**Three-axis take-out robot for injection moulding machines**

**Who needs it, and why**
- Contract moulders with horizontal presses of 160 to 380 t still take mouldings out by hand.
- They buy one robot at a time for presses they already own, and their own fitters install and repair it.

**What it does**
- It reaches into the open mould from above and takes the moulding, which stands upright there.
- It carries the moulding past the press's guard and lays it flat on a conveyor.

**Targets**
- Strokes of at least 850 mm down, 500 mm along the mould opening and 1350 mm sideways.
- 2 kg at the tool, gripper included, centred up to 50 mm ahead of the tool face.
- At most 2 s in the mould: full way down and up, 200 mm forward and back, gripping not counted.
- Return to the same spot within 1 mm.
- A million shots a year, in a hall at up to 40 °C with oil mist.
- All guides lubricated from one point.

**Limits**
- At most 1500 mm above the platen.
- At most 350 kg, in one crane lift.
- One fault must not defeat the emergency stop, and a stop must not drop the arm or the moulding.

**It must fit**
- Platen: a flat pad of 400 x 200 mm; six M16 in two rows 110 mm apart, at 150 mm pitch.
- Grippers: M6 at 56 x 30 and 40 x 56 mm, M5 at 30 x 30 mm.
- Supply: 220 V, 3.2 kVA; air at 0.5 to 0.6 MPa.
- EUROMAP 67 signals. The robot stands inside the press's safety fence.

**Business**
- 400 a year, at a factory cost of 4,500 euros.
- The maker is a machine builder with its own sheet-metal and machine shops. Tooling money is 20,000 euros, and it has no furnace for a large frame.

---

**Headroom decides the arm**

I take strokes of 950, 600 and 1500 mm, at least a tenth over the brief, because moulds and grippers vary.

A one-piece arm is the simplest choice. Its upper guide block ends 820 mm above the platen, and the arm's top must still be there at the bottom of the stroke. Even at 850 mm it would stand 820 + 850 = 1670 mm high when raised, against 1500. So the arm has two stages, each travelling 475 mm, and stands 1362 mm high.

A second servo could drive the inner stage, but motor and reducer would add about 4 kg to the moving stage, and their cost. A steel-cord belt does the job instead. It runs round two idlers on the middle stage, with one run clamped to the head and the other to the inner arm, so the arm moves twice as far as the stage. If the belt lets go, a bumper on the stage's bottom plate catches the arm.

**A crosswise beam that can withdraw**

A fixed beam with a trolley would always stand out by the whole stroke, over the mould or, with the carriage run aside, beside the press. I let the whole beam slide as a ram. The price is more moving mass, and a rear end 826 mm behind the foot's middle when drawn back.

The ram is a 6063 extrusion, 80 x 106 mm without its rack lip and rail shoulder, and 985 long. Its section of about 3300 mm² weighs 9 kg; the same section in steel would weigh 26. Two size 20 rails under it run in four blocks, 152 mm apart along the ram. With the ram out, stage, arm and load alone lift the rear blocks by (11 x 0.752 + 4.7 x 0.812 + 2 x 0.9) x 9.81 / 0.152 = 896 N. Two M8 screws from below therefore hold the saddle's rear end down.

**A long frame on a short foot**

The foot is 350 x 180 mm, yet the carriage travels 1500 mm to one side. Even with all 300 kg at 1000 mm from the foot's middle, the two far M16 bolts carry 2943 N m / 0.325 m / 2 = 4.5 kN each, which is little against the 91 kN proof load of an M16 of class 8.8.

A cast pedestal would need a large pattern out of a small tooling budget. I weld it from S235 plate as a tapering box under a stock 200 x 100 x 8 hollow section. Welding pulls such a frame out of true, so rails and rack lie on bars welded to the beam. Stress relief is bought in, since the maker has no furnace for it. All seats and shoulders are then milled in one setting.

**Three drives of one kind**

A ball screw of 20 mm lead would have to turn at 4800 rpm to give 1.6 m/s, beyond a 3000 rpm motor. Each axis instead has a servo, a 1:5 planetary reducer and a 34-tooth, module 1.5 pinion on a rack: 600 rpm x π x 51 mm = 1.6 m/s. One pinion and one reducer serve all three axes, which helps the cost aim.

Estimated moving masses are 34 kg for the carriage, 28 for ram and head, 11 for the stage, 4.7 for arm and wrist, and 2 for the load. At 10 m/s²:

- Traverse needs 80 x 10 = 800 N. The 1000 W motor gives 3.18 x 5 x 0.95 / 0.0255 = 592 N rated and 1777 N at peak.
- Crosswise needs 46 x 10 = 460 N. The 750 W motor gives 445 N rated and 1336 N at peak.
- Vertical needs 11 x 19.8 + 2 x 6.7 x 29.8 = 617 N from a like motor, and 239 N to stand still. Its 4 N m brake holds 4 x 5 / 0.0255 = 784 N.

At the traverse peak the flank pressure is about 190 x 2.5 x √(1777 / (51 x 20)) = 630 MPa. Soft C45 takes about 490, so the rack teeth are induction-hardened. The pinions are case-hardened 16MnCr5. Slots in the drive mounts set the backlash.

**Turning the moulding flat**

Only two positions are needed, so a 32 mm air cylinder turns the wrist through a link, and a fourth servo is saved. The piston never reaches its covers; air presses the tool plate onto one of two adjustable stop bolts. Upright, 0.5 MPa gives about 6.6 N m. A 2 kg load 74.5 mm from the pivot, lifted at 20 m/s², needs 2 x 29.8 x 0.0745 = 4.4 N m.

The 1 mm return target allows plain bronze bushes with 0.25 mm side play instead of preloaded bearings.

**Leads, air and stopping**

Valves in the cabinet would send every wrist hose through the first cable chain. With the valves on the carriage, that chain carries one air hose, one signal cable and six motor leads. Two more chains lead to the ram and the arm, and the wrist's hoses go down inside the arm.

The emergency stop has two channels, a safety relay, two contactors in series and the drive's two stop inputs. The drive brakes the axes, and the relay also cuts the vertical brake's supply, so that its spring closes it. Two-coil valves keep their state and the air stays on, so the grip holds.

**What 400 a year allows**

- Sheet: covers, cabinet and most brackets are laser-cut and bent, so they need no tools of their own.
- Aluminium plate and bar: most carriage, head and wrist pieces are milled. In the saddle and the head's side plate, the guide seats and their shoulder are cut in one setting.
- Extrusions: ram, middle stage and inner arm each justify a die. Their guide seats carry 1 mm of stock for milling.
- The beam's end caps, 800 a year, are the one moulded shape: ABS, 3 mm walls, 1° draft.
- The pivot pin, idler axles, idler bushes, eye bosses and spacers are turned.
- Rails, blocks, motors, reducers, chains, pneumatics and electrical units are bought.

**Building and greasing it**

The frame is welded, relieved, milled and coated. Then come rails and carriage, saddle, ram with head, stage, drives, arm and wrist. Valve box, chains and cabinet follow, and the covers go on last. Two M12 bosses in the beam take lifting eyes.

A hand pump oils the eight traverse and crosswise blocks. Lines to the four vertical blocks would have to pass one or two more chains, so those are greased by hand.

**Check against the brief**

What is missed or has still to be worked out or confirmed below holds up release.

- Strokes: met, 950, 600 and 1500 mm against 850, 500 and 1350.
- Load: met by calculation up to 20 m/s² of lift, where 2 kg centred 50 mm ahead of the tool face take 4.4 of the wrist's 6.6 N m; a longer tool needs a gentler lift.
- Time in the mould: 2 x (0.46 + 0.28) = 1.5 s worked out at 10 m/s² on the stage and the ram; to be tested.
- Return within 1 mm: to be tested. The wrist's side play takes 0.25 mm of it.
- A million shots, 40 °C and oil mist: to be tested. Blocks have wipers and reducers have lip seals. The cabinet's fan alone would draw oil mist in, so a 10 mm mesh filter sits on it, and the cabinet must be tested with it at 40 °C. The reducers are ordered for up to 1.9 kN of tooth force 44 mm from their faces, which their maker has still to confirm.
- One lubrication point: missed, eight blocks of twelve. An oil line must run on through the other two chains to the last four; whether it fits has to be worked out, and the model that follows doesn't have it.
- Height: met, 1362 mm of 1500. Mass: met, 300 kg of 350. One lift: to be tested; the beam takes two eyes, but the ram must first be drawn 235 mm forward for balance. Two steel straps from the robot's box, each with two M8 screws and a spacer, then tie the ram to the saddle and the carriage to the beam (their threads are there, the straps are still to be drawn): at the far end the carriage would shift the balance by 78 x 1500 / 300 = 390 mm, past both eyes. The eyes need 12 mm of thread and the wall gives 8, so they sit in bosses with 20, welded in flush so that pinion and zone switch clear them. Eyes and straps come off before the robot runs.
- Emergency stop: two channels and a holding brake; to be tested with single faults. At each start and once a shift the drive must load the closed brake to the usual 1.3 x 239 = 311 N, since one worn brake would drop the arm, and it must allow no cycle if the brake slips. This routine has yet to be ordered with the drive.
- Platen and gripper patterns: met. The 350 x 180 mm foot fits the 400 x 200 pad, with six 19 mm holes for M16 in two rows 110 apart, at 150 pitch. The tool plate has M6 at 56 x 30 and 40 x 56 mm, and M5 at 30 x 30.
- Supply: the motors total 2.5 kW rated; overlapping peaks are to be tested. The wrist works from 0.5 MPa.
- EUROMAP 67: five permits, six press signals and the stop and guard contacts are wired, but on a 37-pin socket, so a press lead in the robot's box must adapt it to the standard's plug; that lead isn't in the model yet. To be tested on a press.
- Factory cost and tooling: not costed; both have to be before release, against 4,500 and 20,000 euros. The air wrist, doubling belt, common drive parts and stock beam serve the first; keeping to one mould and a few extrusion dies serves the second.

Other weak spots: the end bumpers are a last resort and would not stop 80 kg at 1.6 m/s, or 102 J, unharmed. They must then be renewed, and the stops must hold the blow with the motor still pushing; that strength has to be worked out. Racks and part of the belt run open and rely on the fence. At the far end the first chain's bend stands 152 mm past the beam's cap.

design.py (build123d, millimetres) builds the pieces and their assembly, and ends with product, the parts list, where each made piece names the folder of its shop programs. Its other words: bodies: what moves as one, the first standing still; joins: how the copies of a body hold; joints: a tree, each at 0 in the pose drawn; stops: copies that meet at the end of a range; loops: pins that close a linkage; couples: gears, screws, belts and cables; cables: drawn only; order: each copy with the way it comes from, and how far; show: about six seconds of the product at work; stands: false if it is held, hung or bolted down; mounted: what a wall, door or bench holds; slings: cloth or cord fast to two bodies; edge: stands at a table's edge; in_place: wound, tied or threaded where it sits; yearly: how many are made in a year; spec: the ratings, loads, sizes and flows of such a product; turn: leaves its place by turning; drives: what moves each axis; tools: tool points with their payload; unit: two parts of one bought reducer or screw. Part 1 of 6:

FILE: design.py
"""Three-axis AC servo take-out robot for injection moulding machines: telescopic arm, pneumatic flip wrist.

x runs along the traverse beam, y from the mould (front) to the rear, z up from the underside of the foot.
"""
import functools
import math

from build123d import *


RIGHT, LEFT, REAR, FRONT, UP, DOWN = (1, 0, 0), (-1, 0, 0), (0, 1, 0), (0, -1, 0), (0, 0, 1), (0, 0, -1)

# Strokes
TRAVERSE_STROKE, CROSSWISE_STROKE, VERTICAL_STROKE, FLIP_ANGLE = 1500, 600, 950, 90
PAYLOAD_KG = 2

# Sheet
COVER_T, BRACKET_T, STRAP_T, HEAVY_T = 1.5, 2, 3, 4

# Turned pieces
SPACER_CHAMFER, PIN_PLAY, PIN_END = 0.3, 0.03, 2

# Every rail, and each pair of blocks that leads, lies on a milled seat and against a milled shoulder
SEAT_STOCK, SEAT_RIB = 1, (4, 2.5)  # what an extrusion has to spare on a seat; width and height of the rib beside it
DOWEL_FIT = 0.02  # an m6 pin's hole is reamed this much under its size where it is pressed in, and over where it slides
REAM_SHORT = 0.5  # of a blind hole's floor

# The traverse rails and rack lie on bars that are welded to the beam, and milled in one setting once the weldment is stress-relieved
RAIL_SEAT, BEAM_TOP, BEAM_H = 472, 469, 100
RAIL_PAD, RISER, RACK_SEAT = (30, 6), (20, 15), 480  # the bars' sections

# Pedestal
FOOT_L, FOOT_W, FOOT_T = 350, 180, 20
FOOT_HOLE, FOOT_PITCH = 19, (150, 110)  # six M16 bolts into the fixed platen
SIDE_T, WEB_T, TOP_T = 10, 8, 20  # plate thicknesses
PEDESTAL_TOP, PEDESTAL_X = BEAM_TOP - BEAM_H, (-76, 1179)
SIDE_TOP = PEDESTAL_TOP - TOP_T
SIDE_KNEE, SIDE_CHIN, SIDE_R = (187, 85), (1152, 291), 42
LIFT_HOLE, LIFT_HOLES = 40, [(347, 312), (747, 312)]
PLATE_HOLES = [(-104, 61), (-36, 61), (-104, 121), (-36, 121), (746, 221), (776, 221)]  # M4, for the rating plate and cable clips
INSIDE_W = FOOT_W - 2 * SIDE_T
WEB_X, RIB_X, RIB_H = 100, -40, 170
BELLY = [(WEB_X + WEB_T + 2, 92), (800, 240), (800, SIDE_TOP)]
TOP_WINDOWS, TOP_WINDOW = [230, 550, 1000], (220, 80)

# Traverse beam: rectangular hollow section 200 x 100 x 8
BEAM_W, BEAM_WALL, BEAM_R = 200, 8, 16
BEAM_Z = PEDESTAL_TOP + BEAM_H / 2
OVERALL_L, LEFT_TIP = 2275.5, -385.5
CAP_L, CAP_LAP, CAP_WALL, CAP_PLAY, CAP_DRAFT = 148.5, 58, 3, 0.2, 1
CAP_STEP, CAP_STEP_H, CAP_NOTCH = 29, 34, (54, 102)
CAP_NOSE, CAP_RAKE, CAP_R, CAP_BAND, CAP_PANEL, CAP_GROOVE = 141.7, 11, 16, (128, 4), (100, 42, 0.8), (32, 24)
CAP_SCREW_X, CAP_SCREW_Y = 44, 66
BEAM_X = (LEFT_TIP + CAP_L - CAP_LAP, LEFT_TIP + OVERALL_L - CAP_L + CAP_LAP)
EYE_SEATS, EYE_THREAD = [(230, 0), (580, 0)], 12  # lifting eyes here straddle the centre of gravity, with the carriage at home and the ram 235 forward
EYE_RIM, EYE_NECK = (30, 5), (24, 20)  # their bosses: diameter, and depth from the beam's top
# For the lift, one strap ties the ram to the saddle (y, z) and a like one the carriage to the beam (x, z), each 130 between its screws
LIFT_FORWARD, TIE_SADDLE, TIE_RAM, TIE_DECK, TIE_BEAM, TIE_THREAD = 235, (-76, 546), (44, 596), (-145, 512), (-41, 434), (8, 16)

# Profile rails and their ball blocks
RAIL_PITCH = 60
RAIL_20 = dict(w=20, h=17.5, waist=14.6, hole=6, head=9.5, sink=8.5)
RAIL_15 = dict(w=15, h=15, waist=11, hole=4.5, head=7.5, sink=5.3)
BLOCK_20 = dict(rail=RAIL_20, h=30, gap=4.6, w=44, body=44, flange=8, length=77.5, steel=50.5, pitch=(36, 32), hole=5, deep=6)
BLOCK_20_FLANGED = dict(rail=RAIL_20, h=30, gap=4.6, w=63, body=42, flange=10, length=77.5, steel=50.5, pitch=(40, 53), hole=6, deep=10)
BLOCK_15_FLANGED = dict(rail=RAIL_15, h=24, gap=4.3, w=47, body=30, flange=7, length=61.4, steel=39.4, pitch=(30, 38), hole=4.5, deep=7)
TRAVERSE_RAIL_L, TRAVERSE_RAIL_X, TRAVERSE_RAIL_Y = 1940, 765, 70
TRAVERSE_BLOCK_X = (-103, 108)

# Racks and pinions, module 1.5
MODULE, PINION_TEETH, PRESSURE_ANGLE, BACKLASH = 1.5, 34, 20, 0.1
PINION_R, TOOTH_PITCH = MODULE * PINION_TEETH / 2, math.pi * MODULE
RACK_SIDE, RACK_HOLE_IN, RACK_END = 20, 8, 30
RACK_BACK = RACK_SIDE - MODULE  # from the pitch line
RACK_SKIN = 1  # the teeth are induction-hardened this deep under their roots; the back with its screw holes stays soft
TRAVERSE_TEETH, CROSSWISE_TEETH, VERTICAL_TEETH = 360, 160, 126
HUB_D, HUB_FROM, HUB_L, PINION_W = 36, 14, 20, 20  # measured from the reducer's face
TOOTH_LEAD, LEAD_IN = 1.5, 0.5  # the chamfer that finds the rack, and that of every bore that takes a pilot, bush or pin
PINION_END = HUB_FROM + HUB_L + PINION_W
PINION_REACH = PINION_END - PINION_W / 2
RECESS_D, RECESS_DEEP, END_WASHER = 28, 7, (26, 2.5)
SHAFT_D, KEY_W, KEY_L, KEY_FROM, KEY_SUNK, KEYWAY_TO = 19, 6, 25, 18, 3.5, 12.3  # DIN 6885 A 6 x 6 x 25

# Servo motors, 80 frame, and planetary reducers 1:5
MOTOR_SIDE, MOTOR_FLANGE_T, MOTOR_PILOT, MOTOR_PCD, MOTOR_SHAFT_L = 80, 10, 70, 90, 32
TRAVERSE_MOTOR_L, CROSSWISE_MOTOR_L, VERTICAL_MOTOR_L = 168, 136, 160
SOCKET_OUT, POWER_SOCKET, ENCODER_SOCKET = 14, 72, 22  # the sockets lie this far from the rear cap
REDUCER_L, REDUCER_SIDE, REDUCER_BODY_L, REDUCER_NECK, REDUCER_PILOT, REDUCER_PCD = 96, 72, 54, 64, 50, 70
RATIO, EFFICIENCY, MOTOR_RPM, OVERLOAD = 5, 0.95, 3000, 3
TORQUE_750, TORQUE_1000 = 2.39, 3.18
MOUNT_L, MOUNT_W, MOUNT_T, MOUNT_BOLTS, MOUNT_SLOT, MOUNT_SINK = 116, 84, 12, (50, 98), 4, 6
PINION_WAY = 62

# Bumpers
BUMPER, SMALL_BUMPER, ARM_BUMPER = (34, 44, 8), (25, 20, 6), (20, 15, 6)  # diameter, length, stud
STOP_L, STOP_TOP_L, STOP_W, STOP_H, STOP_WALL, STOP_FLOOR, STOP_POCKET = 46, 34, 60, 58, 18, 20, 36
STOP_AXIS, STOP_BOLTS, STOP_PINS = 41, (26, 9), (12, 18)
TRAVERSE_STOP_X, TRAVERSE_STOP_Y = (-221, 1738), 20

# Proximity switches, 4 mm range. Steel flags pass 2 to 2.5 mm from their active faces: the end face, or on the vertical limit switch the top.
SWITCH_SIDE, SWITCH_L, SWITCH_HOLES, SWITCH_SINK, SWITCH_EYE = 18, 36, 11, 4, 14
FLAG_L, FLAG_W, FLAG_T, STAGE_FLAG_T, FLAG_HOLES = 40, 16, 6, 3, 22
LIMIT_BEYOND = 7  # from a limit switch's middle to its flag, at the end of the stroke; the controller's own limits brake the axis before it
FLAG_BAR, RAM_FLAG_L, BAR_HOLES, BAR_HOLE_IN = (20, 12), 20, 10, 5
ARM_FLAG_W, ARM_FLAG_IN = 24, 4.5
ZONE_AT, ZONE_SWITCH, ZONE_NUT, ZONE_BAR_X = (130, -2), (12, 60), (12, 17, 4), (730, 1650)  # over its bar the arm is clear of the press

# Carriage
DECK_X, DECK_Y, DECK_T = (-165, 162), (-106, 218), 20
DECK_Z = RAIL_SEAT + BLOCK_20["h"]
DECK_TOP = DECK_Z + DECK_T
DECK_WINDOWS = [((-12, 42), (112, 152)), ((-141, -108), (138, 198))]  # cable ways
TRAVERSE_DRIVE, CROSSWISE_DRIVE = (51, -7), (12, 166)
SADDLE_X, SADDLE_Y, SADDLE_H, SADDLE_BOLT_Y, SADDLE_WEB = (-122, -22), (-113, 121), 36, 20, 14
CROSSWISE_BLOCK_Y, SADDLE_SHOULDER = (-76, 76), 5
SADDLE_TAIL_PITCH, SADDLE_TAIL_IN, SADDLE_TAIL_SINK = 24, 10, 9  # two screws from below hold the saddle's rear end down when the ram is out
POST_X, POST_W, POST_BOLT_X, POST_BOLT_Y = (52, 100), 80, (64, 88), 27
BRIDGE_X, BRIDGE_W = (-30, 100), 88
HOOD_X, HOOD_Y, HOOD_Z, HOOD_R = (-2, 165), (-109, 220), (507, 680), (24, 6)
HOOD_SKIRT, HOOD_VENTS, VENT_W, VENT_PITCH = 534, 15, 5, 10
HOOD_SLOT, HOOD_SLOT_Z, HOOD_FRONT_SLOT, HOOD_SIDE_SLOTS = (12, 4.5), 530, 41, (-74, 78, 190)
HOOD_NOTCHES = [((-56, -4), 552), ((-4, 45), 532), ((113, 221), 523)]
CHEVRON, CHEVRON_PITCH, CHEVRON_FIRST, CHEVRON_COUNT = (18, 22, 8), 40.5, (-77, 601), 7
LUG_L, LUG_SIDE, LUG_HOLES = 30, 16, 14
SWITCH_Y, SWITCH_FACE = (-44, -25), BEAM_TOP + FLAG_T + 2.5
PUMP_AT, PUMP_BOLTS, PUMP_BRACKET_W, PUMP_BRACKET_T = (116, 272, 526), 40, 70, 10
DIVIDER_AT, DIVIDER, DIVIDER_BOLTS, DIVIDER_PITCH = (38, 95), (76, 20, 16), 64, (12, 10)  # the oil distributor
OIL_WAYS, OIL_WAY_D = [(x, way * TRAVERSE_RAIL_Y) for way in (1, -1) for x in (4, 46)], 9
PUMP_BASE_H, RESERVOIR_D, RESERVOIR_H, PUMP_CAP_H, LEVER_Y, LEVER_TOP = 78, 61, 141, 13, 56, 288

# Valve box
BOX_X, BOX_Y, BOX_Z = (-171, -36), (208, 486), (745, 908)
CROWN_IN, CROWN_H = 14, 11
LEG_T, LEG_FOOT, LEG_TOP, LEG_TONGUE, LEG_ROOT = 6, (90, 214), (214, 400), (21, 530), (80, 452)  # the leg's outline
LEG_SLOT, LEG_SLOTS, LEG_SLOT_Z = (80, 6, 50), (235, 265, 295), 660  # length, width and slope
BRACE_W, BRACE = 39, [(52, DECK_TOP), (96, DECK_TOP), (220, 700), (220, BOX_Z[0] - LEG_T)]  # it stiffens the leg along the traverse
BOX_WAY = ((-146, -116), (222, 292))
DISPLAYS, DISPLAY_SIDE, LAMP_AT, BUZZER_AT = [(268, 882), (268, 842)], 30, (420, 884), (427, 846)
MANIFOLD_AT, MANIFOLD, VALVES, VALVE_PITCH, VALVE_PORTS = (-76, 290), (62, 100, 20), 5, 19, (8, 20)  # flip, two grippers, two vacuum circuits
EJECTORS, EJECTOR, EJECTOR_PORTS = [(-141, 350), (-120, 350)], (18, 80, 34), (-25, 10, 28)
IO_BOARD, IO_BOARD_AT, BOARD_T, BOARD_R, BOARD_EDGE, BOARD_POST = (110, 90), (-100, 856), 1.6, 2, 5, 10
OUTPUT_PLUGS, BUS_PLUG = [(-38 + 12 * k, 38) for k in range(VALVES + 1)], (40, 29)  # the valves, and the alarm
INPUTS = ("vacuum 2", "vacuum 1", "grippers", "flip 0", "flip 90", "arm up", "vertical limit", "traverse home", "traverse limit", "crosswise home", "crosswise limit", "outside")
INPUT_PLUGS = {name: (-41 + 7.2 * k, -29 - 9 * (k % 2)) for k, name in enumerate(INPUTS)}

# Ram (crosswise beam): an aluminium extrusion with a lip for the rack
RAM_X, RAM_Y, RAM_H = (-112, -32), (-165, 820), 106
RAM_Z = DECK_TOP + SADDLE_H + BLOCK_20["h"]
RAM_TOP, RAM_MID = RAM_Z + RAM_H, sum(RAM_X) / 2
RAM_WALL, RAM_FLOOR, RAM_BOSS, RAM_LIP, RAM_SHOULDER = 7, 16, 16, (16, 10), 3  # inner sizes
RAM_HOLE, RAM_HOLE_PITCH, RAM_HOLE_LAST, RAM_HOLE_Z, RAM_STAGGER = 50, 155, 620, 644, 68
CROSSWISE_RAIL_L, CROSSWISE_RAIL_Y, CROSSWISE_RAIL_X = 880, 300, (RAM_MID - 24, RAM_MID + 24)
REAR_STOP_Y = 773
TROUGH_X, TROUGH_Y, TROUGH_H = (-112, -36), (130, 762), 22

# Head
HEAD_X, HEAD_T, HEAD_Z = (-154, 5), 20, (575, 853)
HEAD_FRONT = RAM_Y[0] - HEAD_T
HEAD_TONGUE = (18, 526)
HEAD_NOTCH, HEAD_NOTCH_W = 8, 40  # the vertical axis's bumpers meet the plate 10 past the stroke, behind its limit switch
VERTICAL_DRIVE = (-54, 784)
CHEEK_T, CHEEK_FRONT, CHEEK_BOLT_Z, CHEEK_RIB = 15, -256, (600, 714, 828), (8, 4)
STAGE_BLOCK_Z = (616, 781)
HEAD_COVER_X, HEAD_COVER_REAR, HEAD_COVER_Z = (-114, 9), -58, (724, 705)
STAGE_SWITCH_AT, SWITCH_WAY, ARM_UP_Z = (-115, 708), (-119, 668, 11), 781  # the limit switch, its lead's hole, and the arm-up switch
CHAIN_POST_X, CHAIN_POST_Z, CHAIN_POST_HOLE, CHAIN_POST_FLANGE = (-234, -202), (590, 768), (48, 641), 84  # its edge and its middle

# Middle stage
ARM_X = -92
STAGE_W, STAGE_D, STAGE_Y, STAGE_WALL = 64, 40, -228, 10
STAGE_ENDS, END_T = (517, 1362), 12
STAGE_Z = (STAGE_ENDS[0] + END_T, STAGE_ENDS[1] - END_T)
STAGE_FRONT, STAGE_BACK = STAGE_Y - STAGE_D / 2, STAGE_Y + STAGE_D / 2
STAGE_RAIL_L, ARM_RAIL_L, STAGE_RAIL_FROM, ARM_RAIL_FROM = 780, 750, 535, 545
EAR_X, EAR_Y, EAR_R = (-114, -72), -175, 17  # of the bottom and the top plate
CATCH_Y = -259.5  # the bottom plate's bumper that stops the inner arm if the belt lets go
ARM_COVER_X, ARM_COVER_Y, ARM_COVER_R = (-48, 1), (-289, -212), 12
ARM_COVER_SCREW_X, ARM_COVER_SCREW_Y = (-41, -19), (-262, -234)
LOUVRE_W, LOUVRE_PITCH, LOUVRE_COUNT = 4, 20, 6
FRONT_LOUVRES, FRONT_LOUVRE = (818, 1160), (-30, 33, 43)  # heights of the lowest; middle, length, slope
SIDE_LOUVRES, SIDE_LOUVRE = (727, 1069), (-244, 52, 43)

# Doubling belt: HTD 5M, 20 wide, round two idlers of 28 teeth
BELT_PITCH, BELT_W, BELT_BACK, BELT_LAND, BELT_TOOTH, IDLER_TEETH = 5, 20, 1.2, 0.57, (3.2, 1.4, 1.9), 28
IDLER_R, IDLER_W, IDLER_FLANGE = IDLER_TEETH * BELT_PITCH / (2 * math.pi), 26, 50
BELT_X, BELT_Y, BELT_SPAN = -31, -245, 735
FORK_W, FORK_GAP, FORK_D, FORK_BASE, FORK_AXIS, FORK_BOLTS, FORK_LOCKS = 42, 29.2, 26, 14, 41, 18, 17
AXLE_D, AXLE_HEAD, AXLE_GROOVE = 8, (12, 2), (6, 0.8)
AXLE = (AXLE_D, FORK_W + 0.1, AXLE_HEAD, AXLE_GROOVE)
BEARING = (10, 26, 8)  # 6000-2RS
IDLER_BUSH = (BEARING[0] + 0.01, IDLER_W / 2 - 0.5, 14, 1.5)  # k5 seat and its length, flange and its thickness; the two in an idler stay apart, so that both bearings reach their shoulders
IDLER_Z = (STAGE_Z[0] + FORK_AXIS, STAGE_Z[0] + FORK_AXIS + BELT_SPAN)
GRIP_W, GRIP_L, GRIP_T, GRIP_BOLTS = 38, 45, 8, (28, 26)
HEAD_GRIP_Z, ARM_GRIP_Z = 630, 1170

# Inner arm
ARM_W, ARM_D, ARM_Z = 60, 32, (447, 1285)
ARM_BACK = STAGE_FRONT - BLOCK_15_FLANGED["h"]
ARM_FRONT, ARM_Y = ARM_BACK - ARM_D, ARM_BACK - ARM_D / 2
ARM_WALLS = dict(left=3.5, right=5, front=4, back=7)
ARM_BLOCK_Z, ARM_WINDOW = (1062, 1240), (1164, 1216)
BELT_BRACKET_Z, BELT_BRACKET_T = (1160, 1225), (6, 10)
TOP_BRACKET = [(-242, 1285, 3), (-242, 1224, 3), (-92, 1172, 20), (-70, 1172, 14), (-70, 1226)]
TOP_BRACKET_SLOTS = [(-203, 1259, 0), (-203, 1239, 0), (-123, 1226, -21), (-123, 1205, -21)]

# Wrist
ADAPTER, PLUG_L, PLUG_LEFT, PLUG_PLAY, PLUG_SCREWS = (80, 48, 14), 45, 14.5, 0.5, (20, (459, 479))  # its screws draw the plug against the arm's front wall
WRIST_FLANGE, FLANGE_BOLTS, FLANGE_PINS, HOSE_WAY = (70, 48, 14), (58, 32), 36, (22.5, 20)
CYLINDER_SIDE, CYLINDER_L, CYLINDER_BOLTS, CYLINDER_BORE, CYLINDER_STROKE, ROD_D, ROD_OUT = 47, 79, 32.5, 32, 35, 12, 7  # ISO 21287
PORT_THREAD, PORT_IN, CYLINDER_WAYS = (9.73, 0.907), 8.2, 5.1  # G1/8
CYLINDER_TOP = ARM_Z[0] - ADAPTER[2] - WRIST_FLANGE[2]
HOUSING_TOP, HOUSING_SIDE, HOUSING_L, GUIDE_D, FLUTE, FLUTE_DEEP = CYLINDER_TOP - CYLINDER_L, 44, 69, 18, (14, 50), 1.5
CHEEKS_W, CHEEKS_GAP, GAP_TOP, CHEEK_HEEL, HEEL_W = 35, 22, 250, 223, 16
HOUSING_HOLES = [(-9, 277), (9, 277), (-7, 255)]  # M3, in the right face, for a tool's hose clips
PIVOT_Y, PIVOT_Z, PIVOT_D, PIVOT_GROOVE = -302, 215, 8, (6, 0.8)
BUSH_BORE, BUSH_OD, BUSH_L, BUSH_FLANGE, BUSH_T, BUSH_CH = 8, 12, 8, 16, 2, 0.4  # the pivot's sintered bushes: sold s7, and pressed into an H7 bore
PIVOT_PLAY = 0.25  # between their flanges and the cheeks, both sides together
CYLINDER_PORTS, REED_Z = [(-PORT_IN, DOWN), (PORT_IN - CYLINDER_L, LEFT)], (395, 364)
REED_SLOT, REED_AT, REED_SCREW_AT = 4, (-10, CYLINDER_SIDE / 2 - 2.2), 7
PIVOT_PIN = (PIVOT_D, CHEEKS_W + 0.1, (12, 2), PIVOT_GROOVE)
CRANK = (17, 14)  # the crank pin lies this far behind and below the pivot: these are its levers upright and face down
ROD_TRAVEL = sum(CRANK)
ROD_DOWN = (CYLINDER_STROKE + ROD_TRAVEL) / 2  # the piston stays 2 off both covers, so that the air presses the tool plate onto its stop bolts
UPRIGHT_STOP_Z, FLAT_STOP_AT, STOP_NUT = 256, (-16.5, 14), (5, 8, 2.5)
LINK_L, LINK_W, LINK_SHANK, LINK_T, LINK_PIN, LINK_EYE, LINK_SLOT = 70, 11, 7, 6, 5, 5.03, 6.4
PIN_SEAT = LINK_PIN - DOWEL_FIT  # the m6 pins are pressed in
SWING_W, SWING_FRONT, SWING_BRIDGE, SWING_Z = CHEEKS_GAP - 2 * BUSH_T - PIVOT_PLAY, 16.5, 9.5, (-12, 26)
CRANK_PIN = (PIVOT_Y + CRANK[0], PIVOT_Z - CRANK[1])
ROD_PIN = (ARM_Y, CRANK_PIN[1] + math.sqrt(LINK_L**2 - (ARM_Y - CRANK_PIN[0]) ** 2))
ROD_TIP = HOUSING_TOP - ROD_OUT - ROD_DOWN
CROSSHEAD_D, CROSSHEAD_L, CROSSHEAD_SLOT, STUD, STUD_RELIEF = GUIDE_D - 0.06, 36, 14, (8, 11), (6.2, 2.5)
PORT_BLOCK, PORT_BLOCK_AT = (12, 56, 40), (ARM_X - HOUSING_SIDE / 2, ARM_Y + 8, 295)
TOOL_PORTS, TOOL_SOCKET_Y = [(-15, 4), (-4.5, 6), (7, 6), (17.5, 4)], 29  # y and tube of gripper, suction, suction, gripper
FITTINGS, FITTING_STUD, SOCKET_THREAD = {4: (8.2, 15), 6: (10.4, 16)}, (5, 4), (8, 1, 7)  # each tube's push-in fitting: diameter and height
TOOL_SIDE, TOOL_T, TOOL_CORNER, TOOL_Z, TOOL_SCREWS = 80, 8, 5, 222, 20
TOOL_FACE = PIVOT_Y - SWING_FRONT - TOOL_T
TOOL_M6 = [(x, z) for x in (-28, 28) for z in (-15, 0, 15)] + [(x, z) for x in (-20, 20) for z in (-28, 28)]
TOOL_M5 = [(x, z) for x in (-15, 15) for z in (-15, 0, 15)]

# Cable chains: bend radius, height, width, pitch, floor of the end links
TRAVERSE_CHAIN = dict(r=84.5, h=35, w=76, pitch=38, floor=8)
CROSSWISE_CHAIN = dict(r=63, h=32, w=52, pitch=33, floor=8)
VERTICAL_CHAIN = dict(r=63.5, h=25, w=50, pitch=25, floor=7)
CHAIN_END, CHAIN_SIDE, CHAIN_BAR, CHAIN_BOLTS = 40, 4, 3, 26
TRAVERSE_BEND, TRAVERSE_CHAIN_ENDS = (1190, 160, 408), (830, 108)
CROSSWISE_BEND, CROSSWISE_CHAIN_ENDS = (-80, 735, 775), (135, 385)
VERTICAL_BEND, VERTICAL_CHAIN_ENDS, CHAIN_STANDOFF = (-204, -200, 1272), (690, 1219), 40
TRAVERSE_LANES = [(131, 8), (139, 6), (147, 8), (155, 6), (163, 8), (171, 6), (179, 7), (188, 8)]  # y and diameter of each cable
TRAY_X, TRAY_REAR, TRAY_Z, TRAY_LIP = (762, 1716), 230, (304, 440), 20  # at the far end the chain's bend stands out past the tray, carried by its own link stops
TRAY_WINDOW, TRAY_BOLT_X, TRAY_BOLT_Z = ((1178, 1275), (314, 374)), (800, 1090, 1380, 1670), 420

# Control cabinet
CABINET_X, CABINET_Y, CABINET_Z, CABINET_END = (180, 742), (BEAM_W / 2, 312), (105, 436), 45
CABINET_LIP, DOOR_GAP, DOOR_FLANGE = 20, 2, 14  # the door's side
DOOR_SEAL, SEAL_GAP, DOOR_STOP_LAP = (8, 6), 4.2, 12  # the lock draws the door onto its foam strip
CABINET_BOLTS, CABINET_SPACERS = [(270, 404), (461, 404), (652, 404)], [(262, 200), (660, 262)]
PANEL_X, PANEL_Z, PANEL_POST = (241, 695), (128, 398), 15
BREAKER_AT, BREAKER, BREAKER_NOSE = (262, 193), (36, 100, 56), (58, 8)
CLIP_HOLES, CLIP_HOLE_D = [(180, 117), (215, 117)], 4.5  # in the right end, for a cable clip
ENTRY_AT, ENTRY, ENTRY_WAY, ENTRY_BOLTS, GROMMET = (163, 323.5), (108, 58, 14), (80, 40), 94, 20  # a split frame, which lets the plugs through
EARTH_AT, DOOR_EARTH_AT, BEAM_EARTH_AT, EARTH_NUT, RING_T = (470, 200), (660, 150), (560, 404), (5, 8, 5, 11.8), 0.8  # the studs' seats are masked
FAN_AT, FAN_SIDE, FAN_T, FAN_BOLTS, FILTER_T = (225, 275), 80, 25, 71.5, 10
GLANDS, SMALL_GLAND_AT, STOP_BUTTON_AT, RESET_AT = [(250, 400), (280, 400)], (125, 130), (240, 165), (190, 165)
PRESS_SOCKET, PENDANT_SOCKET = dict(at=(145, 393), flange=50, bolts=40, shell=38, rings=3), dict(at=(200, 395), flange=38, bolts=30, shell=28, rings=2)
RELAY_BOARD, RELAY_BOARD_AT = (120, 80), (318, 176)
RELAY_PLUGS = dict(supply=(43, 33), run=(32, 33), carriage=(15, 33), drive=(-24, 33), permits=(22, -34), press=(-18, -34), fan=(51, -20))
# Units on the back plate: middle (x, z), then width, height, depth
DRIVE_UNIT, DRIVE_PLUG, SUPPLY_UNIT, SAFETY_RELAY = ((472, 305), (240, 145, 130)), (16, 28), ((286, 305), (52, 120, 105)), ((331, 305), (22.5, 100, 115))
CONTACTORS, LINE_FILTER = [((x, 238), (45, 75, 82)) for x in (620, 668)], ((560, 168), (70, 50, 45))
RESISTOR, TERMINALS, EARTH_BAR = ((642, 385), (80, 22, 30)), ((450, 196), (100, 34, 40)), ((445, 148), (80, 12, 12))
HINGE_Z, HINGE, HINGE_BOLTS, LOCK_AT = (180, 361), (40, 20, 8), (13, 24), (265, 270)
LOCK_PLATE, LOCK_DEEP = (26, 60, 4), 14
REGULATOR_AT = (-18, 128, 371)

# Metric screws: pitch, clearance hole, counterbore, key
THREADS = {3: (0.5, 3.4, 6.5, 2.5), 4: (0.7, 4.5, 8, 3), 5: (0.8, 5.5, 10, 4), 6: (1, 6.6, 11, 5), 8: (1.25, 9, 15, 6), 12: (1.75, 13.5, 20, 10)}
CAP_HEADS = {3: 5.5, 4: 7, 5: 8.5, 6: 10, 8: 13}
BUTTON_HEADS = {3: (5.7, 1.65, 2), 4: (7.6, 2.2, 2.5), 5: (9.5, 2.75, 3), 6: (10.5, 3.3, 4)}
FLAT_HEADS = {3: (6.72, 2), 4: (8.96, 2.5), 5: (11.2, 3), 6: (13.44, 4)}
CLINCH_NUTS = {3: (4.2, 6.3, 1.5), 4: (5.4, 7.9, 2)}  # shank, body, height
WASHER = (6.4, 12, 1.6)  # ISO 7089 M6
SCREW_NAMES = {"ISO4762": "Cap screw", "ISO7380": "Button screw", "ISO10642": "Countersunk screw", "ISO4026": "Set screw", "ISO4017": "Hexagon bolt"}
HEXAGON_HEADS = {5: (8, 3.5)}

LOW, HIGH = (Align.CENTER, Align.CENTER, Align.MIN), (Align.CENTER, Align.CENTER, Align.MAX)
CUT = Mode.SUBTRACT


# ---------------------------------------------------------------- features

def about(middle, size):
    return middle - size / 2, middle + size / 2


def middle(span):
    return (span[0] + span[1]) / 2


def size(span):
    return abs(span[1] - span[0])


def grid(u, v):
    """The corners of a u x v rectangle about the origin."""
    return [(a * u / 2, b * v / 2) for a in (-1, 1) for b in (-1, 1)]


def frame(origin, x=RIGHT, z=UP):
    return Plane(origin, x_dir=x, z_dir=z).location


def facing(points, way):
    return [Plane(p, z_dir=way).location for p in points]


def spots(places, points):
    """Points of a piece, for each place where a copy of it stands."""
    return [tuple((place * Pos(p)).position) for place in places for p in points]


def along_x(x):
    """Sketch in y and z; it extrudes to the right."""
    return Plane.YZ.offset(x)


def along_y(y):
    """Sketch in x and z; it extrudes to the front."""
    return Plane.XZ.offset(-y)


def along_z(z):
    return Plane.XY.offset(z)


def block(x, y, z, mode=Mode.ADD):
    with Locations((middle(x), middle(y), middle(z))):
        Box(size(x), size(y), size(z), mode=mode)


def boss(points, way, d, length, mode=Mode.ADD):
    with Locations(*facing(points, way)):
        Cylinder(d / 2, length, align=LOW, mode=mode)


def bore(points, way, d, length):
    boss(points, way, d, length, CUT)


def lead_in(points, way, d, chamfer_size=LEAD_IN):
    """The chamfer at the mouth of a bore."""
    with Locations(*facing(points, way)):
        Cone(d / 2 + chamfer_size, d / 2, chamfer_size, align=LOW, mode=CUT)


def tapped(points, way, d, depth):
    """A blind thread, and its tap drill three pitches deeper."""
    pitch = THREADS[d][0]
    bore(points, way, d, depth)
    bore(points, way, d - pitch if d < 8 else 6.8, depth + 3 * pitch)


def profile(corners, mode=Mode.ADD):
    """A closed outline through (u, v) or (u, v, corner radius)."""
    ends = []
    for before, corner, after in zip(corners[-1:] + corners[:-1], corners, corners[1:] + corners[:1]):
        tip, radius = Vector(corner[:2]), corner[2] if len(corner) > 2 else 0
        a, b = (Vector(before[:2]) - tip).normalized(), (Vector(after[:2]) - tip).normalized()
        half = math.radians(a.get_angle(b)) / 2
        leg = radius / math.tan(half) if radius else 0
        ends.append((tip + a * leg, tip + (a + b).normalized() * (radius / math.sin(half) - radius) if radius else None, tip + b * leg))
    edges = []
    for (start, crest, end), (following, _, _) in zip(ends, ends[1:] + ends[:1]):
        if crest is not None:
            edges.append(Edge.make_three_point_arc(start, crest, end))
        if (following - end).length > 1e-6:
            edges.append(Edge.make_line(end, following))
    face = Face(Wire(edges))
    add(face if face.normal_at().Z > 0 else -face, mode=mode)


def seat(width, stock):
    """Along an extrusion's face, (u, height): a rib that ends at u = 0, and the seat beyond it, with or without its stock."""
    wide, high = SEAT_RIB
    return [(-wide, 0), (-wide, high), (stock, high), (stock, stock)] + [(width, stock), (width, 0)] * bool(stock)


def folded(line, t, radius=None):
    """The section of a bent sheet: the metal lies left of the line; a corner may give its own inside radius."""
    points = [Vector(p[:2]) for p in line]
    ways = [(b - a).normalized() for a, b in zip(points, points[1:])]
    near, far = [], []
    for k, p in enumerate(points):
        a, b = ways[max(k - 1, 0)], ways[min(k, len(ways) - 1)]
        across = Vector(-a.Y - b.Y, a.X + b.X) * (t / (1 + a.dot(b)))
        inside, turn = line[k][2] if len(line[k]) > 2 else radius or t, a.cross(b).Z
        radii = (0, 0) if abs(turn) < 1e-9 else (inside + t, inside) if turn > 0 else (inside, inside + t)
        near.append((p.X, p.Y, radii[0]))
        far.append((p.X + across.X, p.Y + across.Y, radii[1]))
    profile(near + far[::-1])


def tray(plane, length, width, depth, t):
    """A sheet tray on the plane, with its four walls turned up and relieved at the corners."""
    clear = 2 * t + 0.5
    for span, run, across in ((length, width, Plane(plane.origin, plane.x_dir, -plane.y_dir)), (width, length, Plane(plane.origin, plane.y_dir, plane.x_dir))):
        with BuildSketch(across) as section:
            folded([(-span / 2, depth), (-span / 2, 0), (span / 2, 0), (span / 2, depth)], t)
        extrude(section.sketch, amount=run / 2 - clear, both=True)
        for way in (1, -1):  # the walls' ends close up to the corner
            with Locations(plane.location * Rot(0, 0, 0 if span == length and run == width else 90) * Pos(way * (span - t) / 2, 0, clear + t)):
                Box(t, run - 2 * t - 0.6, depth - clear - t, align=LOW)


def chevrons(first, count, pitch):
    length, height, thick = CHEVRON
    for k in range(count):
        u, v = first[0] + k * pitch, first[1]
        profile([(u, v + height / 2), (u, v + height / 2 - 2), (u + length - thick, v), (u, v - height / 2 + 2), (u, v - height / 2), (u + 2, v - height / 2), (u + length, v), (u + 2, v + height / 2)], CUT)


def piece(*origin):
    """A piece that is laid out in the robot's frame and then takes its own origin; .place puts it back."""

    def wrap(build):
        @functools.cache
        def make():
            shape = build().moved(Location(-Vector(origin)))
            with BuildPart() as own:
                add(shape)
            return own.part

        make.place = Location(origin)
        return make

    return wrap


# ---------------------------------------------------------------- screws

class Screws:
    """A set of like screws: the body they ride on, the way their heads face, and where the heads bear."""

    sets = []

    def __init__(self, standard, body, out, seats):
        kind, thread = standard.split()
        self.standard, self.body, self.out, self.seats = standard, body, out, list(seats)
        self.d, self.length = map(float, thread[1:].split("x"))
        self.way, self.name = tuple(-v for v in out), f"{SCREW_NAMES[kind]} {thread}"
        first = sum(len(s.seats) for s in Screws.sets if s.standard == standard)
        self.copies = [f"{self.name}-{first + k + 1}" for k in range(len(self.seats))]
        Screws.sets.append(self)

    def clearance(self, depth=None):
        bore(self.seats, self.way, THREADS[self.d][1], depth or self.length)

    def counterbore(self, sink):
        self.clearance()
        bore(self.seats, self.out, THREADS[self.d][2], sink)

    def thread(self, through=None):
        """Blind, two pitches past the tip; or right through, to that depth under the head."""
        if through:
            bore(self.seats, self.way, self.d, through)
        else:
            tapped(self.seats, self.way, self.d, self.length + 2 * THREADS[self.d][0])

    def step(self):
        return {"put": self.copies, "from": self.out, "travel": self.length + 2}


@functools.cache
def make_screw(standard):
    kind, thread = standard.split()
    d, length = map(float, thread[1:].split("x"))
    tip = [(0, -length), (d / 2 - 0.4, -length), (d / 2, 0.4 - length)]
    with BuildPart() as screw:
        with BuildSketch(Plane.XZ):
            if kind == "ISO4762":
                top, key, r = d, THREADS[d][3], CAP_HEADS[d] / 2
                profile(tip + [(d / 2, 0), (r, 0), (r, 0.9 * d), (0.9 * r, d), (0, d)])
            elif kind == "ISO7380":
                head, top, key = BUTTON_HEADS[d]
                profile(tip + [(d / 2, 0), (head / 2, 0), (head / 2, 0.3 * top), (0.38 * head, 0.7 * top), (0.22 * head, top), (0, top)])
            elif kind in ("ISO4026", "ISO4017"):
                top, key = 0, d / 2 if kind == "ISO4026" else HEXAGON_HEADS[d][0]
                profile(tip + [(d / 2, 0), (0, 0)])
            else:
                (head, key), top = FLAT_HEADS[d], 0
                profile(tip + [(d / 2, (d - head) / 2), (head / 2, 0), (0, 0)])
        revolve(axis=Axis.Z)
        with BuildSketch(along_z(top)):
            RegularPolygon(key / 2, 6, major_radius=False)
        if kind == "ISO4017":
            extrude(amount=HEXAGON_HEADS[d][1])
        else:
            extrude(amount=-(0.55 * d if kind == "ISO4762" else 0.35 * d), mode=CUT)
    return screw.part


class ClinchNuts:
    """The nuts for a set of screws, pressed into the far face of a thin sheet, which lies this deep under the heads."""

    sets = []

    def __init__(self, screws, sheet, grip):
        self.screws, self.sheet, self.grip, self.d, self.body = screws, f"{sheet}-1", grip, int(screws.d), screws.body
        self.name, self.places = f"Clinch nut M{self.d}", facing([tuple(Vector(p) + Vector(screws.way) * grip) for p in screws.seats], screws.way)
        first = sum(len(s.places) for s in ClinchNuts.sets if s.d == self.d)
        self.copies = [f"{self.name}-{first + k + 1}" for k in range(len(self.places))]
        ClinchNuts.sets.append(self)

    def holes(self):
        bore(self.screws.seats, self.screws.way, CLINCH_NUTS[self.d][0], self.grip)

    def step(self):
        return {"put": self.copies, "from": self.screws.way, "travel": 6}


@functools.cache
def make_clinch_nut(d):
    shank, body, height = CLINCH_NUTS[d]
    with BuildPart() as nut:
        Cylinder(body / 2, height, align=LOW)
        Cylinder(shank / 2, 0.9, align=HIGH)
        Hole(d / 2)
    return nut.part


class Dowels:
    """Pins across a joint, pressed this deep into the hosts (one for each pair), to where the reamer stopped; they slide into the other piece."""

    sets = []

    def __init__(self, standard, body, hosts, way, mouths, deep):
        self.standard, self.body, self.way, self.mouths, self.deep = standard, body, way, list(mouths), deep
        self.d, self.length = map(int, standard.split()[1].split("x"))
        self.name, self.out, self.tight, self.loose = f"Dowel {self.d}x{self.length}", tuple(-v for v in way), round(self.d - DOWEL_FIT, 2), round(self.d + DOWEL_FIT, 2)
        first = sum(len(s.mouths) for s in Dowels.sets if s.standard == standard)
        self.copies = [f"{self.name}-{first + k + 1}" for k in range(len(self.mouths))]
        self.joins = [[pin, hosts[k // 2], "press"] for k, pin in enumerate(self.copies)]
        self.places = facing([tuple(Vector(p) + Vector(way) * deep) for p in self.mouths], self.out)
        Dowels.sets.append(self)

    def press(self):
        bore(self.mouths, self.way, self.tight, self.deep + REAM_SHORT)

    def slide(self, through=None):
        bore(self.mouths, self.out, self.loose, through or self.length - self.deep + 2)

    def step(self, pair=0):
        return {"put": self.copies[2 * pair:2 * pair + 2], "from": self.out, "travel": self.deep + 2}


def dowel_places(standard):
    return [place for s in Dowels.sets if s.standard == standard for place in s.places]


def clinch_places(d):
    return [place for s in ClinchNuts.sets if s.d == d for place in s.places]


def screw_places(standard):
    return [place for s in Screws.sets if s.standard == standard for place in facing(s.seats, s.out)]


# ---------------------------------------------------------------- where repeated pieces stand

def hole_pair(pitch, z):
    return [(way * pitch / 2, 0, z) for way in (-1, 1)]


def rail_holes(length):
    count = int((length - 14) // RAIL_PITCH) + 1
    return [RAIL_PITCH * (k - (count - 1) / 2) for k in range(count)]


def rail_seats(rail, length):
    return [(x, 0, rail["h"] - rail["sink"]) for x in rail_holes(length)]


def block_holes(kind, above):
    return [(u, v, kind["h"] + above) for u, v in grid(*kind["pitch"])]


def rack_holes(teeth):
    length = teeth * TOOTH_PITCH
    gaps = round(length / 100)
    pitch = round((length - 2 * RACK_END) / gaps)
    return [(RACK_END + k * pitch, RACK_HOLE_IN - RACK_BACK, RACK_SIDE) for k in range(gaps + 1)]


CAP_PLACES = [frame((BEAM_X[0] + CAP_LAP, 0, BEAM_Z), LEFT), frame((BEAM_X[1] - CAP_LAP, 0, BEAM_Z))]
TRAVERSE_RAILS = [frame((TRAVERSE_RAIL_X, way * TRAVERSE_RAIL_Y, RAIL_SEAT), (way, 0, 0)) for way in (-1, 1)]
TRAVERSE_BLOCKS = [frame((x, way * TRAVERSE_RAIL_Y, RAIL_SEAT)) for x in TRAVERSE_BLOCK_X for way in (-1, 1)]
CROSSWISE_RAILS = [frame((x, CROSSWISE_RAIL_Y, RAM_Z), REAR, DOWN) for x in CROSSWISE_RAIL_X]
CROSSWISE_BLOCKS = [frame((x, y, RAM_Z), REAR, DOWN) for x in CROSSWISE_RAIL_X for y in CROSSWISE_BLOCK_Y]
STAGE_RAIL = frame((ARM_X - STAGE_W / 2, STAGE_Y, STAGE_RAIL_FROM + STAGE_RAIL_L / 2), UP, LEFT)
STAGE_BLOCKS = [frame((ARM_X - STAGE_W / 2, STAGE_Y, z), UP, LEFT) for z in STAGE_BLOCK_Z]
ARM_RAIL = frame((ARM_X, STAGE_FRONT, ARM_RAIL_FROM + ARM_RAIL_L / 2), UP, FRONT)
ARM_BLOCKS = [frame((ARM_X, STAGE_FRONT, z), UP, FRONT) for z in ARM_BLOCK_Z]

# Each drive stands on its reducer's face, with x toward the rack and z toward the motor.
BRIDGE_TOP = RAM_Z + RAM_LIP[1] + RACK_SIDE / 2 + PINION_REACH
DRIVES = [frame((*TRAVERSE_DRIVE, DECK_TOP + MOUNT_T), REAR), frame((*CROSSWISE_DRIVE, BRIDGE_TOP), LEFT), frame((VERTICAL_DRIVE[0], RAM_Y[0] + MOUNT_T, VERTICAL_DRIVE[1]), LEFT, REAR)]
MOTORS = [place * Pos(0, 0, REDUCER_L) for place in DRIVES]
DRIVE_BODIES = [("traverse", "carriage", UP), ("crosswise", "carriage", UP), ("vertical", "ram", REAR)]
# The racks start a whole number of teeth and a half from their pinions.
TRAVERSE_RACK = frame((TRAVERSE_DRIVE[0] + 336.5 * TOOTH_PITCH, TRAVERSE_DRIVE[1] + PINION_R, RACK_SEAT), LEFT)
CROSSWISE_RACK = frame((CROSSWISE_DRIVE[0] - PINION_R, CROSSWISE_DRIVE[1] + 139.5 * TOOTH_PITCH, RAM_Z + RAM_LIP[1]), FRONT)
VERTICAL_RACK = frame((VERTICAL_DRIVE[0] - PINION_R, STAGE_BACK, VERTICAL_DRIVE[1] - 13.5 * TOOTH_PITCH), UP, REAR)

STOPS = [frame((TRAVERSE_STOP_X[0], TRAVERSE_STOP_Y, BEAM_TOP), LEFT), frame((TRAVERSE_STOP_X[1], TRAVERSE_STOP_Y, BEAM_TOP)), frame((RAM_MID, REAR_STOP_Y, RAM_Z), REAR, DOWN)]
NOSE_BUMPER = (RAM_MID, RAM_Y[0], RAM_Z - STOP_AXIS)
BUMPERS = [*(place * frame((0, 0, STOP_AXIS), UP, LEFT) for place in STOPS), *facing([NOSE_BUMPER], REAR), Pos(EAR_X[0], EAR_Y, STAGE_Z[0])]
SWITCH_X, SWITCH_Z = DECK_X[1] + SWITCH_SIDE / 2, SWITCH_FACE + SWITCH_L / 2
FLAGS = [Pos(SWITCH_X + x, SWITCH_Y[lane], BEAM_TOP) for x, lane in ((-FLAG_L / 2, 0), (-LIMIT_BEYOND - FLAG_L / 2, 1), (TRAVERSE_STROKE + LIMIT_BEYOND + FLAG_L / 2, 1))]  # home, then both limits
ZONE_BAR, ZONE_PLACE = Pos(middle(ZONE_BAR_X), ZONE_AT[1], BEAM_TOP), Pos(*ZONE_AT, SWITCH_FACE)
ZONE_HOLES = [(k * 290, 0, FLAG_T) for k in (-1.5, -0.5, 0.5, 1.5)]
STAGE_SWITCH = frame((STAGE_SWITCH_AT[0], HEAD_FRONT, STAGE_SWITCH_AT[1]), UP, FRONT)
STAGE_FLAGS = [frame((STAGE_SWITCH_AT[0], STAGE_BACK, STAGE_SWITCH_AT[1] + SWITCH_L / 4 + z), UP, REAR) for z in (-LIMIT_BEYOND - FLAG_L / 2, VERTICAL_STROKE / 2 + LIMIT_BEYOND + FLAG_L / 2)]
ARM_LEFT, ARM_RIGHT = about(ARM_X, ARM_W)
ARM_FLAG = frame((ARM_LEFT, ARM_BACK - ARM_WALLS["back"] / 2, ARM_UP_Z + 10), UP, LEFT)
SWITCH_WALL, RAM_SWITCH_Y, RAM_SWITCH_Z = (-20, -158), (-146, -124), RAM_Z - FLAG_BAR[1] - 2 - SWITCH_L / 2  # the bracket's leg ahead of the carriage, and the home and limit switch on it
TRAVERSE_SWITCHES = [frame((DECK_X[1], y, SWITCH_Z), DOWN, RIGHT) for y in SWITCH_Y]
CROSSWISE_SWITCHES = [frame((SWITCH_WALL[0] + HEAVY_T, y, RAM_SWITCH_Z), UP, RIGHT) for y in RAM_SWITCH_Y]
ARM_UP_SWITCH = frame((ARM_LEFT - STAGE_FLAG_T - 2 - SWITCH_L / 2, CHEEK_FRONT, ARM_UP_Z), RIGHT, FRONT)
ORANGE_SWITCHES, YELLOW_SWITCHES = [TRAVERSE_SWITCHES[0], CROSSWISE_SWITCHES[0], ARM_UP_SWITCH], [TRAVERSE_SWITCHES[1], CROSSWISE_SWITCHES[1]]
# The front flag stands over the home switch, and meets the limit switch if the ram runs back past it.
RAM_FLAGS = [frame((SWITCH_WALL[0], RAM_SWITCH_Y[1] + y, RAM_Z), REAR, DOWN) for y in (-LIMIT_BEYOND - RAM_FLAG_L / 2, CROSSWISE_STROKE + LIMIT_BEYOND + RAM_FLAG_L / 2)]
SWITCH_BOLTS = [(-SWITCH_L / 2 + 4, way * SWITCH_HOLES / 2) for way in (-1, 1)]
LUGS = [frame((HOOD_FRONT_SLOT, HOOD_Y[0] + COVER_T, DECK_TOP)), *(frame((HOOD_X[1] - COVER_T, y, DECK_TOP), REAR) for y in HOOD_SIDE_SLOTS)]

FORKS = [frame((BELT_X, BELT_Y, STAGE_Z[0])), frame((BELT_X, BELT_Y, IDLER_Z[1] + FORK_AXIS), RIGHT, DOWN)]
IDLERS = [frame((BELT_X, BELT_Y, z), REAR, RIGHT) for z in IDLER_Z]
GRIPS = [frame((BELT_X, BELT_Y + IDLER_R - BELT_LAND, HEAD_GRIP_Z + GRIP_L / 2), RIGHT, FRONT), frame((BELT_X, BELT_Y - IDLER_R + BELT_LAND, ARM_GRIP_Z + GRIP_L / 2), RIGHT, REAR)]
BELT_REAR, BELT_FRONT = BELT_Y + IDLER_R + BELT_BACK, BELT_Y - IDLER_R - BELT_BACK

PANEL_Y = CABINET_Y[0] + BRACKET_T + PANEL_POST + BRACKET_T
PANEL_POSTS = [(middle(PANEL_X) + u, middle(PANEL_Z) + v) for u, v in grid(size(PANEL_X) - 20, size(PANEL_Z) - 60)]

UNITS = [DRIVE_UNIT, SUPPLY_UNIT, SAFETY_RELAY, *CONTACTORS, LINE_FILTER, RESISTOR, TERMINALS, EARTH_BAR]
ENTRY_WAYS = [(ENTRY_AT[0] + GROMMET * (k // 2 - 1.5), ENTRY_AT[1] + GROMMET / 2 * (-1) ** k) for k in range(len(TRAVERSE_LANES) - 1)]  # the air hose stays outside
SOCKETS = [PRESS_SOCKET, PENDANT_SOCKET]
# On each earth stud: a serrated nut, the lead's ring terminal, and a second nut. They serve the cabinet, the beam and the door.
EARTH_STUDS = [frame((*EARTH_AT, CABINET_Z[0] + BRACKET_T), LEFT), frame((BEAM_EARTH_AT[0], CABINET_Y[0] + BRACKET_T, BEAM_EARTH_AT[1]), LEFT, REAR),
               frame((DOOR_EARTH_AT[0], CABINET_Y[1] - BRACKET_T, DOOR_EARTH_AT[1]), LEFT, FRONT)]
DOOR_X = (CABINET_X[0] + CABINET_END + DOOR_GAP, CABINET_X[1] - CABINET_END - DOOR_GAP)
DOOR_Z = (CABINET_Z[0] + CABINET_LIP + DOOR_GAP, CABINET_Z[1] - CABINET_LIP - DOOR_GAP)
DOOR_STOP_Y = CABINET_Y[1] - 2 * BRACKET_T - SEAL_GAP
HINGE_AXIS = (DOOR_X[1] + DOOR_GAP / 2, CABINET_Y[1] + HINGE[2] / 2)
HINGES = [Pos(*HINGE_AXIS, z) for z in HINGE_Z]
BOX_FLOOR, BOX_WALL = BOX_Z[0] + COVER_T, BOX_X[1]


def on_panel(at, height=0):
    return frame((at[0], PANEL_Y + height, at[1]), LEFT, REAR)


def on_left_wall(at):
    return frame((CABINET_X[0], *at), FRONT, LEFT)


def on_box_wall(at):
    return frame((BOX_WALL, *at), REAR, RIGHT)


def ears(unit):
    """The screw holes in a unit's mounting lugs."""
    width, height, _ = unit[1]
    return grid(width - 20, height + 12) if width > 100 else [(0, way * (height / 2 + 6)) for way in (-1, 1)] if height > width else [(way * (width / 2 + 6), 0) for way in (-1, 1)]


def board_holes(board):
    return grid(board[0] - 2 * BOARD_EDGE, board[1] - 2 * BOARD_EDGE)


def chain_bolts(place, chain, length, side, out=0):
    """The two screws of a chain's end link, on its run at that side of the bend."""
    return spots([place], [(CHAIN_END / 2 - length, side * (chain["r"] + chain["h"] / 2 + out), way * CHAIN_BOLTS / 2) for way in (-1, 1)])


# A chain bends round its own origin, toward +x; its runs are the fixed one (-y) and the moving one (+y), but the crosswise chain's -y run is the one that moves, with the ram.
TRAVERSE_CHAIN_PLACE, CROSSWISE_CHAIN_PLACE, VERTICAL_CHAIN_PLACE = frame(TRAVERSE_BEND, RIGHT, FRONT), frame(CROSSWISE_BEND, REAR, RIGHT), frame(VERTICAL_BEND, UP, RIGHT)
TRAVERSE_RUNS = [TRAVERSE_BEND[0] - end for end in TRAVERSE_CHAIN_ENDS]
CROSSWISE_RUNS = [CROSSWISE_BEND[1] - end for end in CROSSWISE_CHAIN_ENDS]
VERTICAL_RUNS = [VERTICAL_BEND[2] - end for end in VERTICAL_CHAIN_ENDS]
TRAVERSE_CHAIN_TOP = TRAVERSE_BEND[2] + TRAVERSE_CHAIN["r"] + TRAVERSE_CHAIN["h"] / 2
CROSSWISE_CHAIN_TOP = CROSSWISE_BEND[2] + CROSSWISE_CHAIN["r"] + CROSSWISE_CHAIN["h"] / 2
VERTICAL_CHAIN_Y = about(VERTICAL_BEND[1], 2 * VERTICAL_CHAIN["r"] + VERTICAL_CHAIN["h"])
TOP_BRACKET_Y = VERTICAL_CHAIN_Y[0] - CHAIN_STANDOFF
HANGER_L = BOX_Z[1] + CROWN_H - COVER_T - CROSSWISE_CHAIN_TOP
IO_BOARD_PLACE = frame((IO_BOARD_AT[0], BOX_Y[0] + COVER_T + BOARD_POST, IO_BOARD_AT[1]), LEFT, REAR)
RELAY_BOARD_PLACE = on_panel(RELAY_BOARD_AT, BOARD_POST)
BOARD_POSTS = [place * Pos(u, v, -BOARD_POST) for place, board in ((RELAY_BOARD_PLACE, RELAY_BOARD), (IO_BOARD_PLACE, IO_BOARD)) for u, v in board_holes(board)]
SWITCH_SEATS = [(u, v, SWITCH_SIDE - SWITCH_SINK) for u, v in SWITCH_BOLTS]
SQUARE_70, SQUARE_90 = REDUCER_PCD / math.sqrt(2), MOTOR_PCD / math.sqrt(2)

# Screws on the moving axes and in the pinions' shafts go in with medium threadlocker, and so does the crosshead's stud.
# Frame
TRAVERSE_RAIL_SCREWS = Screws("ISO4762 M5x20", "frame", UP, spots(TRAVERSE_RAILS, rail_seats(RAIL_20, TRAVERSE_RAIL_L)))
TRAVERSE_RACK_SCREWS = Screws("ISO10642 M5x30", "frame", UP, spots([TRAVERSE_RACK], rack_holes(TRAVERSE_TEETH)))
STOP_SEATS = [(STOP_BOLTS[0], way * STOP_BOLTS[1], STOP_FLOOR) for way in (-1, 1)]
TRAVERSE_STOP_SCREWS = Screws("ISO4762 M8x30", "frame", UP, spots(STOPS[:2], STOP_SEATS))
TRAVERSE_FLAG_SCREWS = Screws("ISO10642 M4x12", "frame", UP, spots(FLAGS, hole_pair(FLAG_HOLES, FLAG_T)) + spots([ZONE_BAR], ZONE_HOLES))
CAP_SEAT = BEAM_H / 2 + CAP_PLAY + CAP_WALL + (CAP_LAP - CAP_SCREW_X) * math.tan(math.radians(CAP_DRAFT)) + 0.05
CAP_SCREWS = [Screws("ISO7380 M5x12", "frame", out, spots(CAP_PLACES, [(CAP_SCREW_X, way * CAP_SCREW_Y, out[2] * CAP_SEAT) for way in (-1, 1)])) for out in (UP, DOWN)]
TRAY_SCREWS = Screws("ISO7380 M6x10", "frame", REAR, [(x, BEAM_W / 2 + BRACKET_T, TRAY_BOLT_Z) for x in TRAY_BOLT_X])
TRAY_CHAIN_SCREWS = Screws("ISO7380 M5x10", "frame", DOWN, chain_bolts(TRAVERSE_CHAIN_PLACE, TRAVERSE_CHAIN, TRAVERSE_RUNS[0], -1, BRACKET_T))
REGULATOR_SCREWS = Screws("ISO7380 M6x10", "frame", REAR, [(REGULATOR_AT[0] + way * 36, BEAM_W / 2 + BRACKET_T, 402) for way in (-1, 1)])
# Cabinet
CABINET_SCREWS = Screws("ISO4762 M8x12", "frame", REAR, [(x, CABINET_Y[0] + BRACKET_T, z) for x, z in CABINET_BOLTS])
CABINET_SPACER_SCREWS = Screws("ISO4762 M8x20", "frame", REAR, [(x, CABINET_Y[0] + BRACKET_T, z) for x, z in CABINET_SPACERS])
PANEL_POST_SCREWS = Screws("ISO7380 M4x8", "frame", FRONT, [(x, CABINET_Y[0], z) for x, z in PANEL_POSTS])
PANEL_SCREWS = Screws("ISO7380 M4x8", "frame", REAR, [(x, PANEL_Y, z) for x, z in PANEL_POSTS])
UNIT_SCREWS = Screws("ISO4762 M4x8", "frame", REAR, [p for unit in UNITS for p in spots([on_panel(unit[0])], [(u, v, 2) for u, v in ears(unit)])])
RELAY_POST_SCREWS = Screws("ISO7380 M3x6", "frame", FRONT, spots(BOARD_POSTS[:4], [(0, 0, -BRACKET_T)]))
RELAY_BOARD_SCREWS = Screws("ISO7380 M3x6", "frame", REAR, spots(BOARD_POSTS[:4], [(0, 0, BOARD_POST + BOARD_T)]))
BREAKER_SCREWS = Screws("ISO7380 M3x6", "frame", RIGHT, [(CABINET_X[1], BREAKER_AT[0] + u, BREAKER_AT[1] + v) for u, v in grid(68, 22)])
ENTRY_SCREWS = Screws("ISO7380 M4x20", "frame", RIGHT, [(CABINET_X[1] + ENTRY[2], ENTRY_AT[0] + way * ENTRY_BOLTS / 2, ENTRY_AT[1]) for way in (-1, 1)])
FAN_SCREWS = Screws("ISO4762 M4x40", "frame", LEFT, spots([on_left_wall(FAN_AT)], [(u, v, FAN_T + FILTER_T) for u, v in grid(FAN_BOLTS, FAN_BOLTS)]))
SOCKET_SCREWS = Screws("ISO7380 M3x8", "frame", LEFT, [p for kind in SOCKETS for p in spots([on_left_wall(kind["at"])], [(u, v, 3) for u, v in grid(kind["bolts"], kind["bolts"])])])
EARTH_SCREW = Screws("ISO7380 M5x16", "frame", DOWN, [(*EARTH_AT, CABINET_Z[0])])
BEAM_EARTH_SCREW = Screws("ISO4026 M5x25", "frame", REAR, [(BEAM_EARTH_AT[0], CABINET_Y[0] + 16, BEAM_EARTH_AT[1])])
JAMB_SCREWS, DOOR_SCREWS = [Screws("ISO7380 M4x6", body, REAR, [(HINGE_AXIS[0] + side * HINGE_BOLTS[0], CABINET_Y[1] + 1.5, z + way * HINGE_BOLTS[1] / 2) for z in HINGE_Z for way in (-1, 1)]) for body, side in (("frame", 1), ("door", -1))]
DOOR_EARTH_SCREW = Screws("ISO7380 M5x16", "door", REAR, [(DOOR_EARTH_AT[0], CABINET_Y[1], DOOR_EARTH_AT[1])])
TONGUE_SCREW = Screws("ISO7380 M4x6", "lock", FRONT, [(LOCK_AT[0], CABINET_Y[1] - LOCK_DEEP - 2, LOCK_AT[1])])
# Carriage
DECK_SCREWS = Screws("ISO4762 M6x20", "carriage", UP, spots(TRAVERSE_BLOCKS, block_holes(BLOCK_20_FLANGED, DECK_T - 8)))
POST_BOLTS = [(x, CROSSWISE_DRIVE[1] + way * POST_BOLT_Y) for x in POST_BOLT_X for way in (-1, 1)]
POST_SCREWS = Screws("ISO4762 M6x25", "carriage", DOWN, [(x, y, DECK_Z + 8) for x, y in POST_BOLTS])
BRIDGE_SCREWS = Screws("ISO4762 M6x25", "carriage", UP, [(x, y, BRIDGE_TOP + WASHER[2]) for x, y in POST_BOLTS])
SADDLE_BLOCK_SCREWS = Screws("ISO4762 M5x25", "carriage", DOWN, spots(CROSSWISE_BLOCKS, block_holes(BLOCK_20, 20)))
SADDLE_SCREWS = Screws("ISO4762 M8x30", "carriage", UP, [(x, way * SADDLE_BOLT_Y, DECK_TOP + SADDLE_WEB) for x in CROSSWISE_RAIL_X for way in (-1, 1)])
SADDLE_TAIL_SCREWS = Screws("ISO4762 M8x30", "carriage", DOWN, [(x, SADDLE_Y[1] - SADDLE_TAIL_IN, DECK_Z + SADDLE_TAIL_SINK) for x in about(RAM_MID, SADDLE_TAIL_PITCH)])
MOUNT_SEATS = [(u, v, WASHER[2]) for u, v in grid(*MOUNT_BOLTS)]
TRAVERSE_MOUNT_SCREWS = Screws("ISO4762 M6x25", "carriage", UP, spots(DRIVES[:1], MOUNT_SEATS))
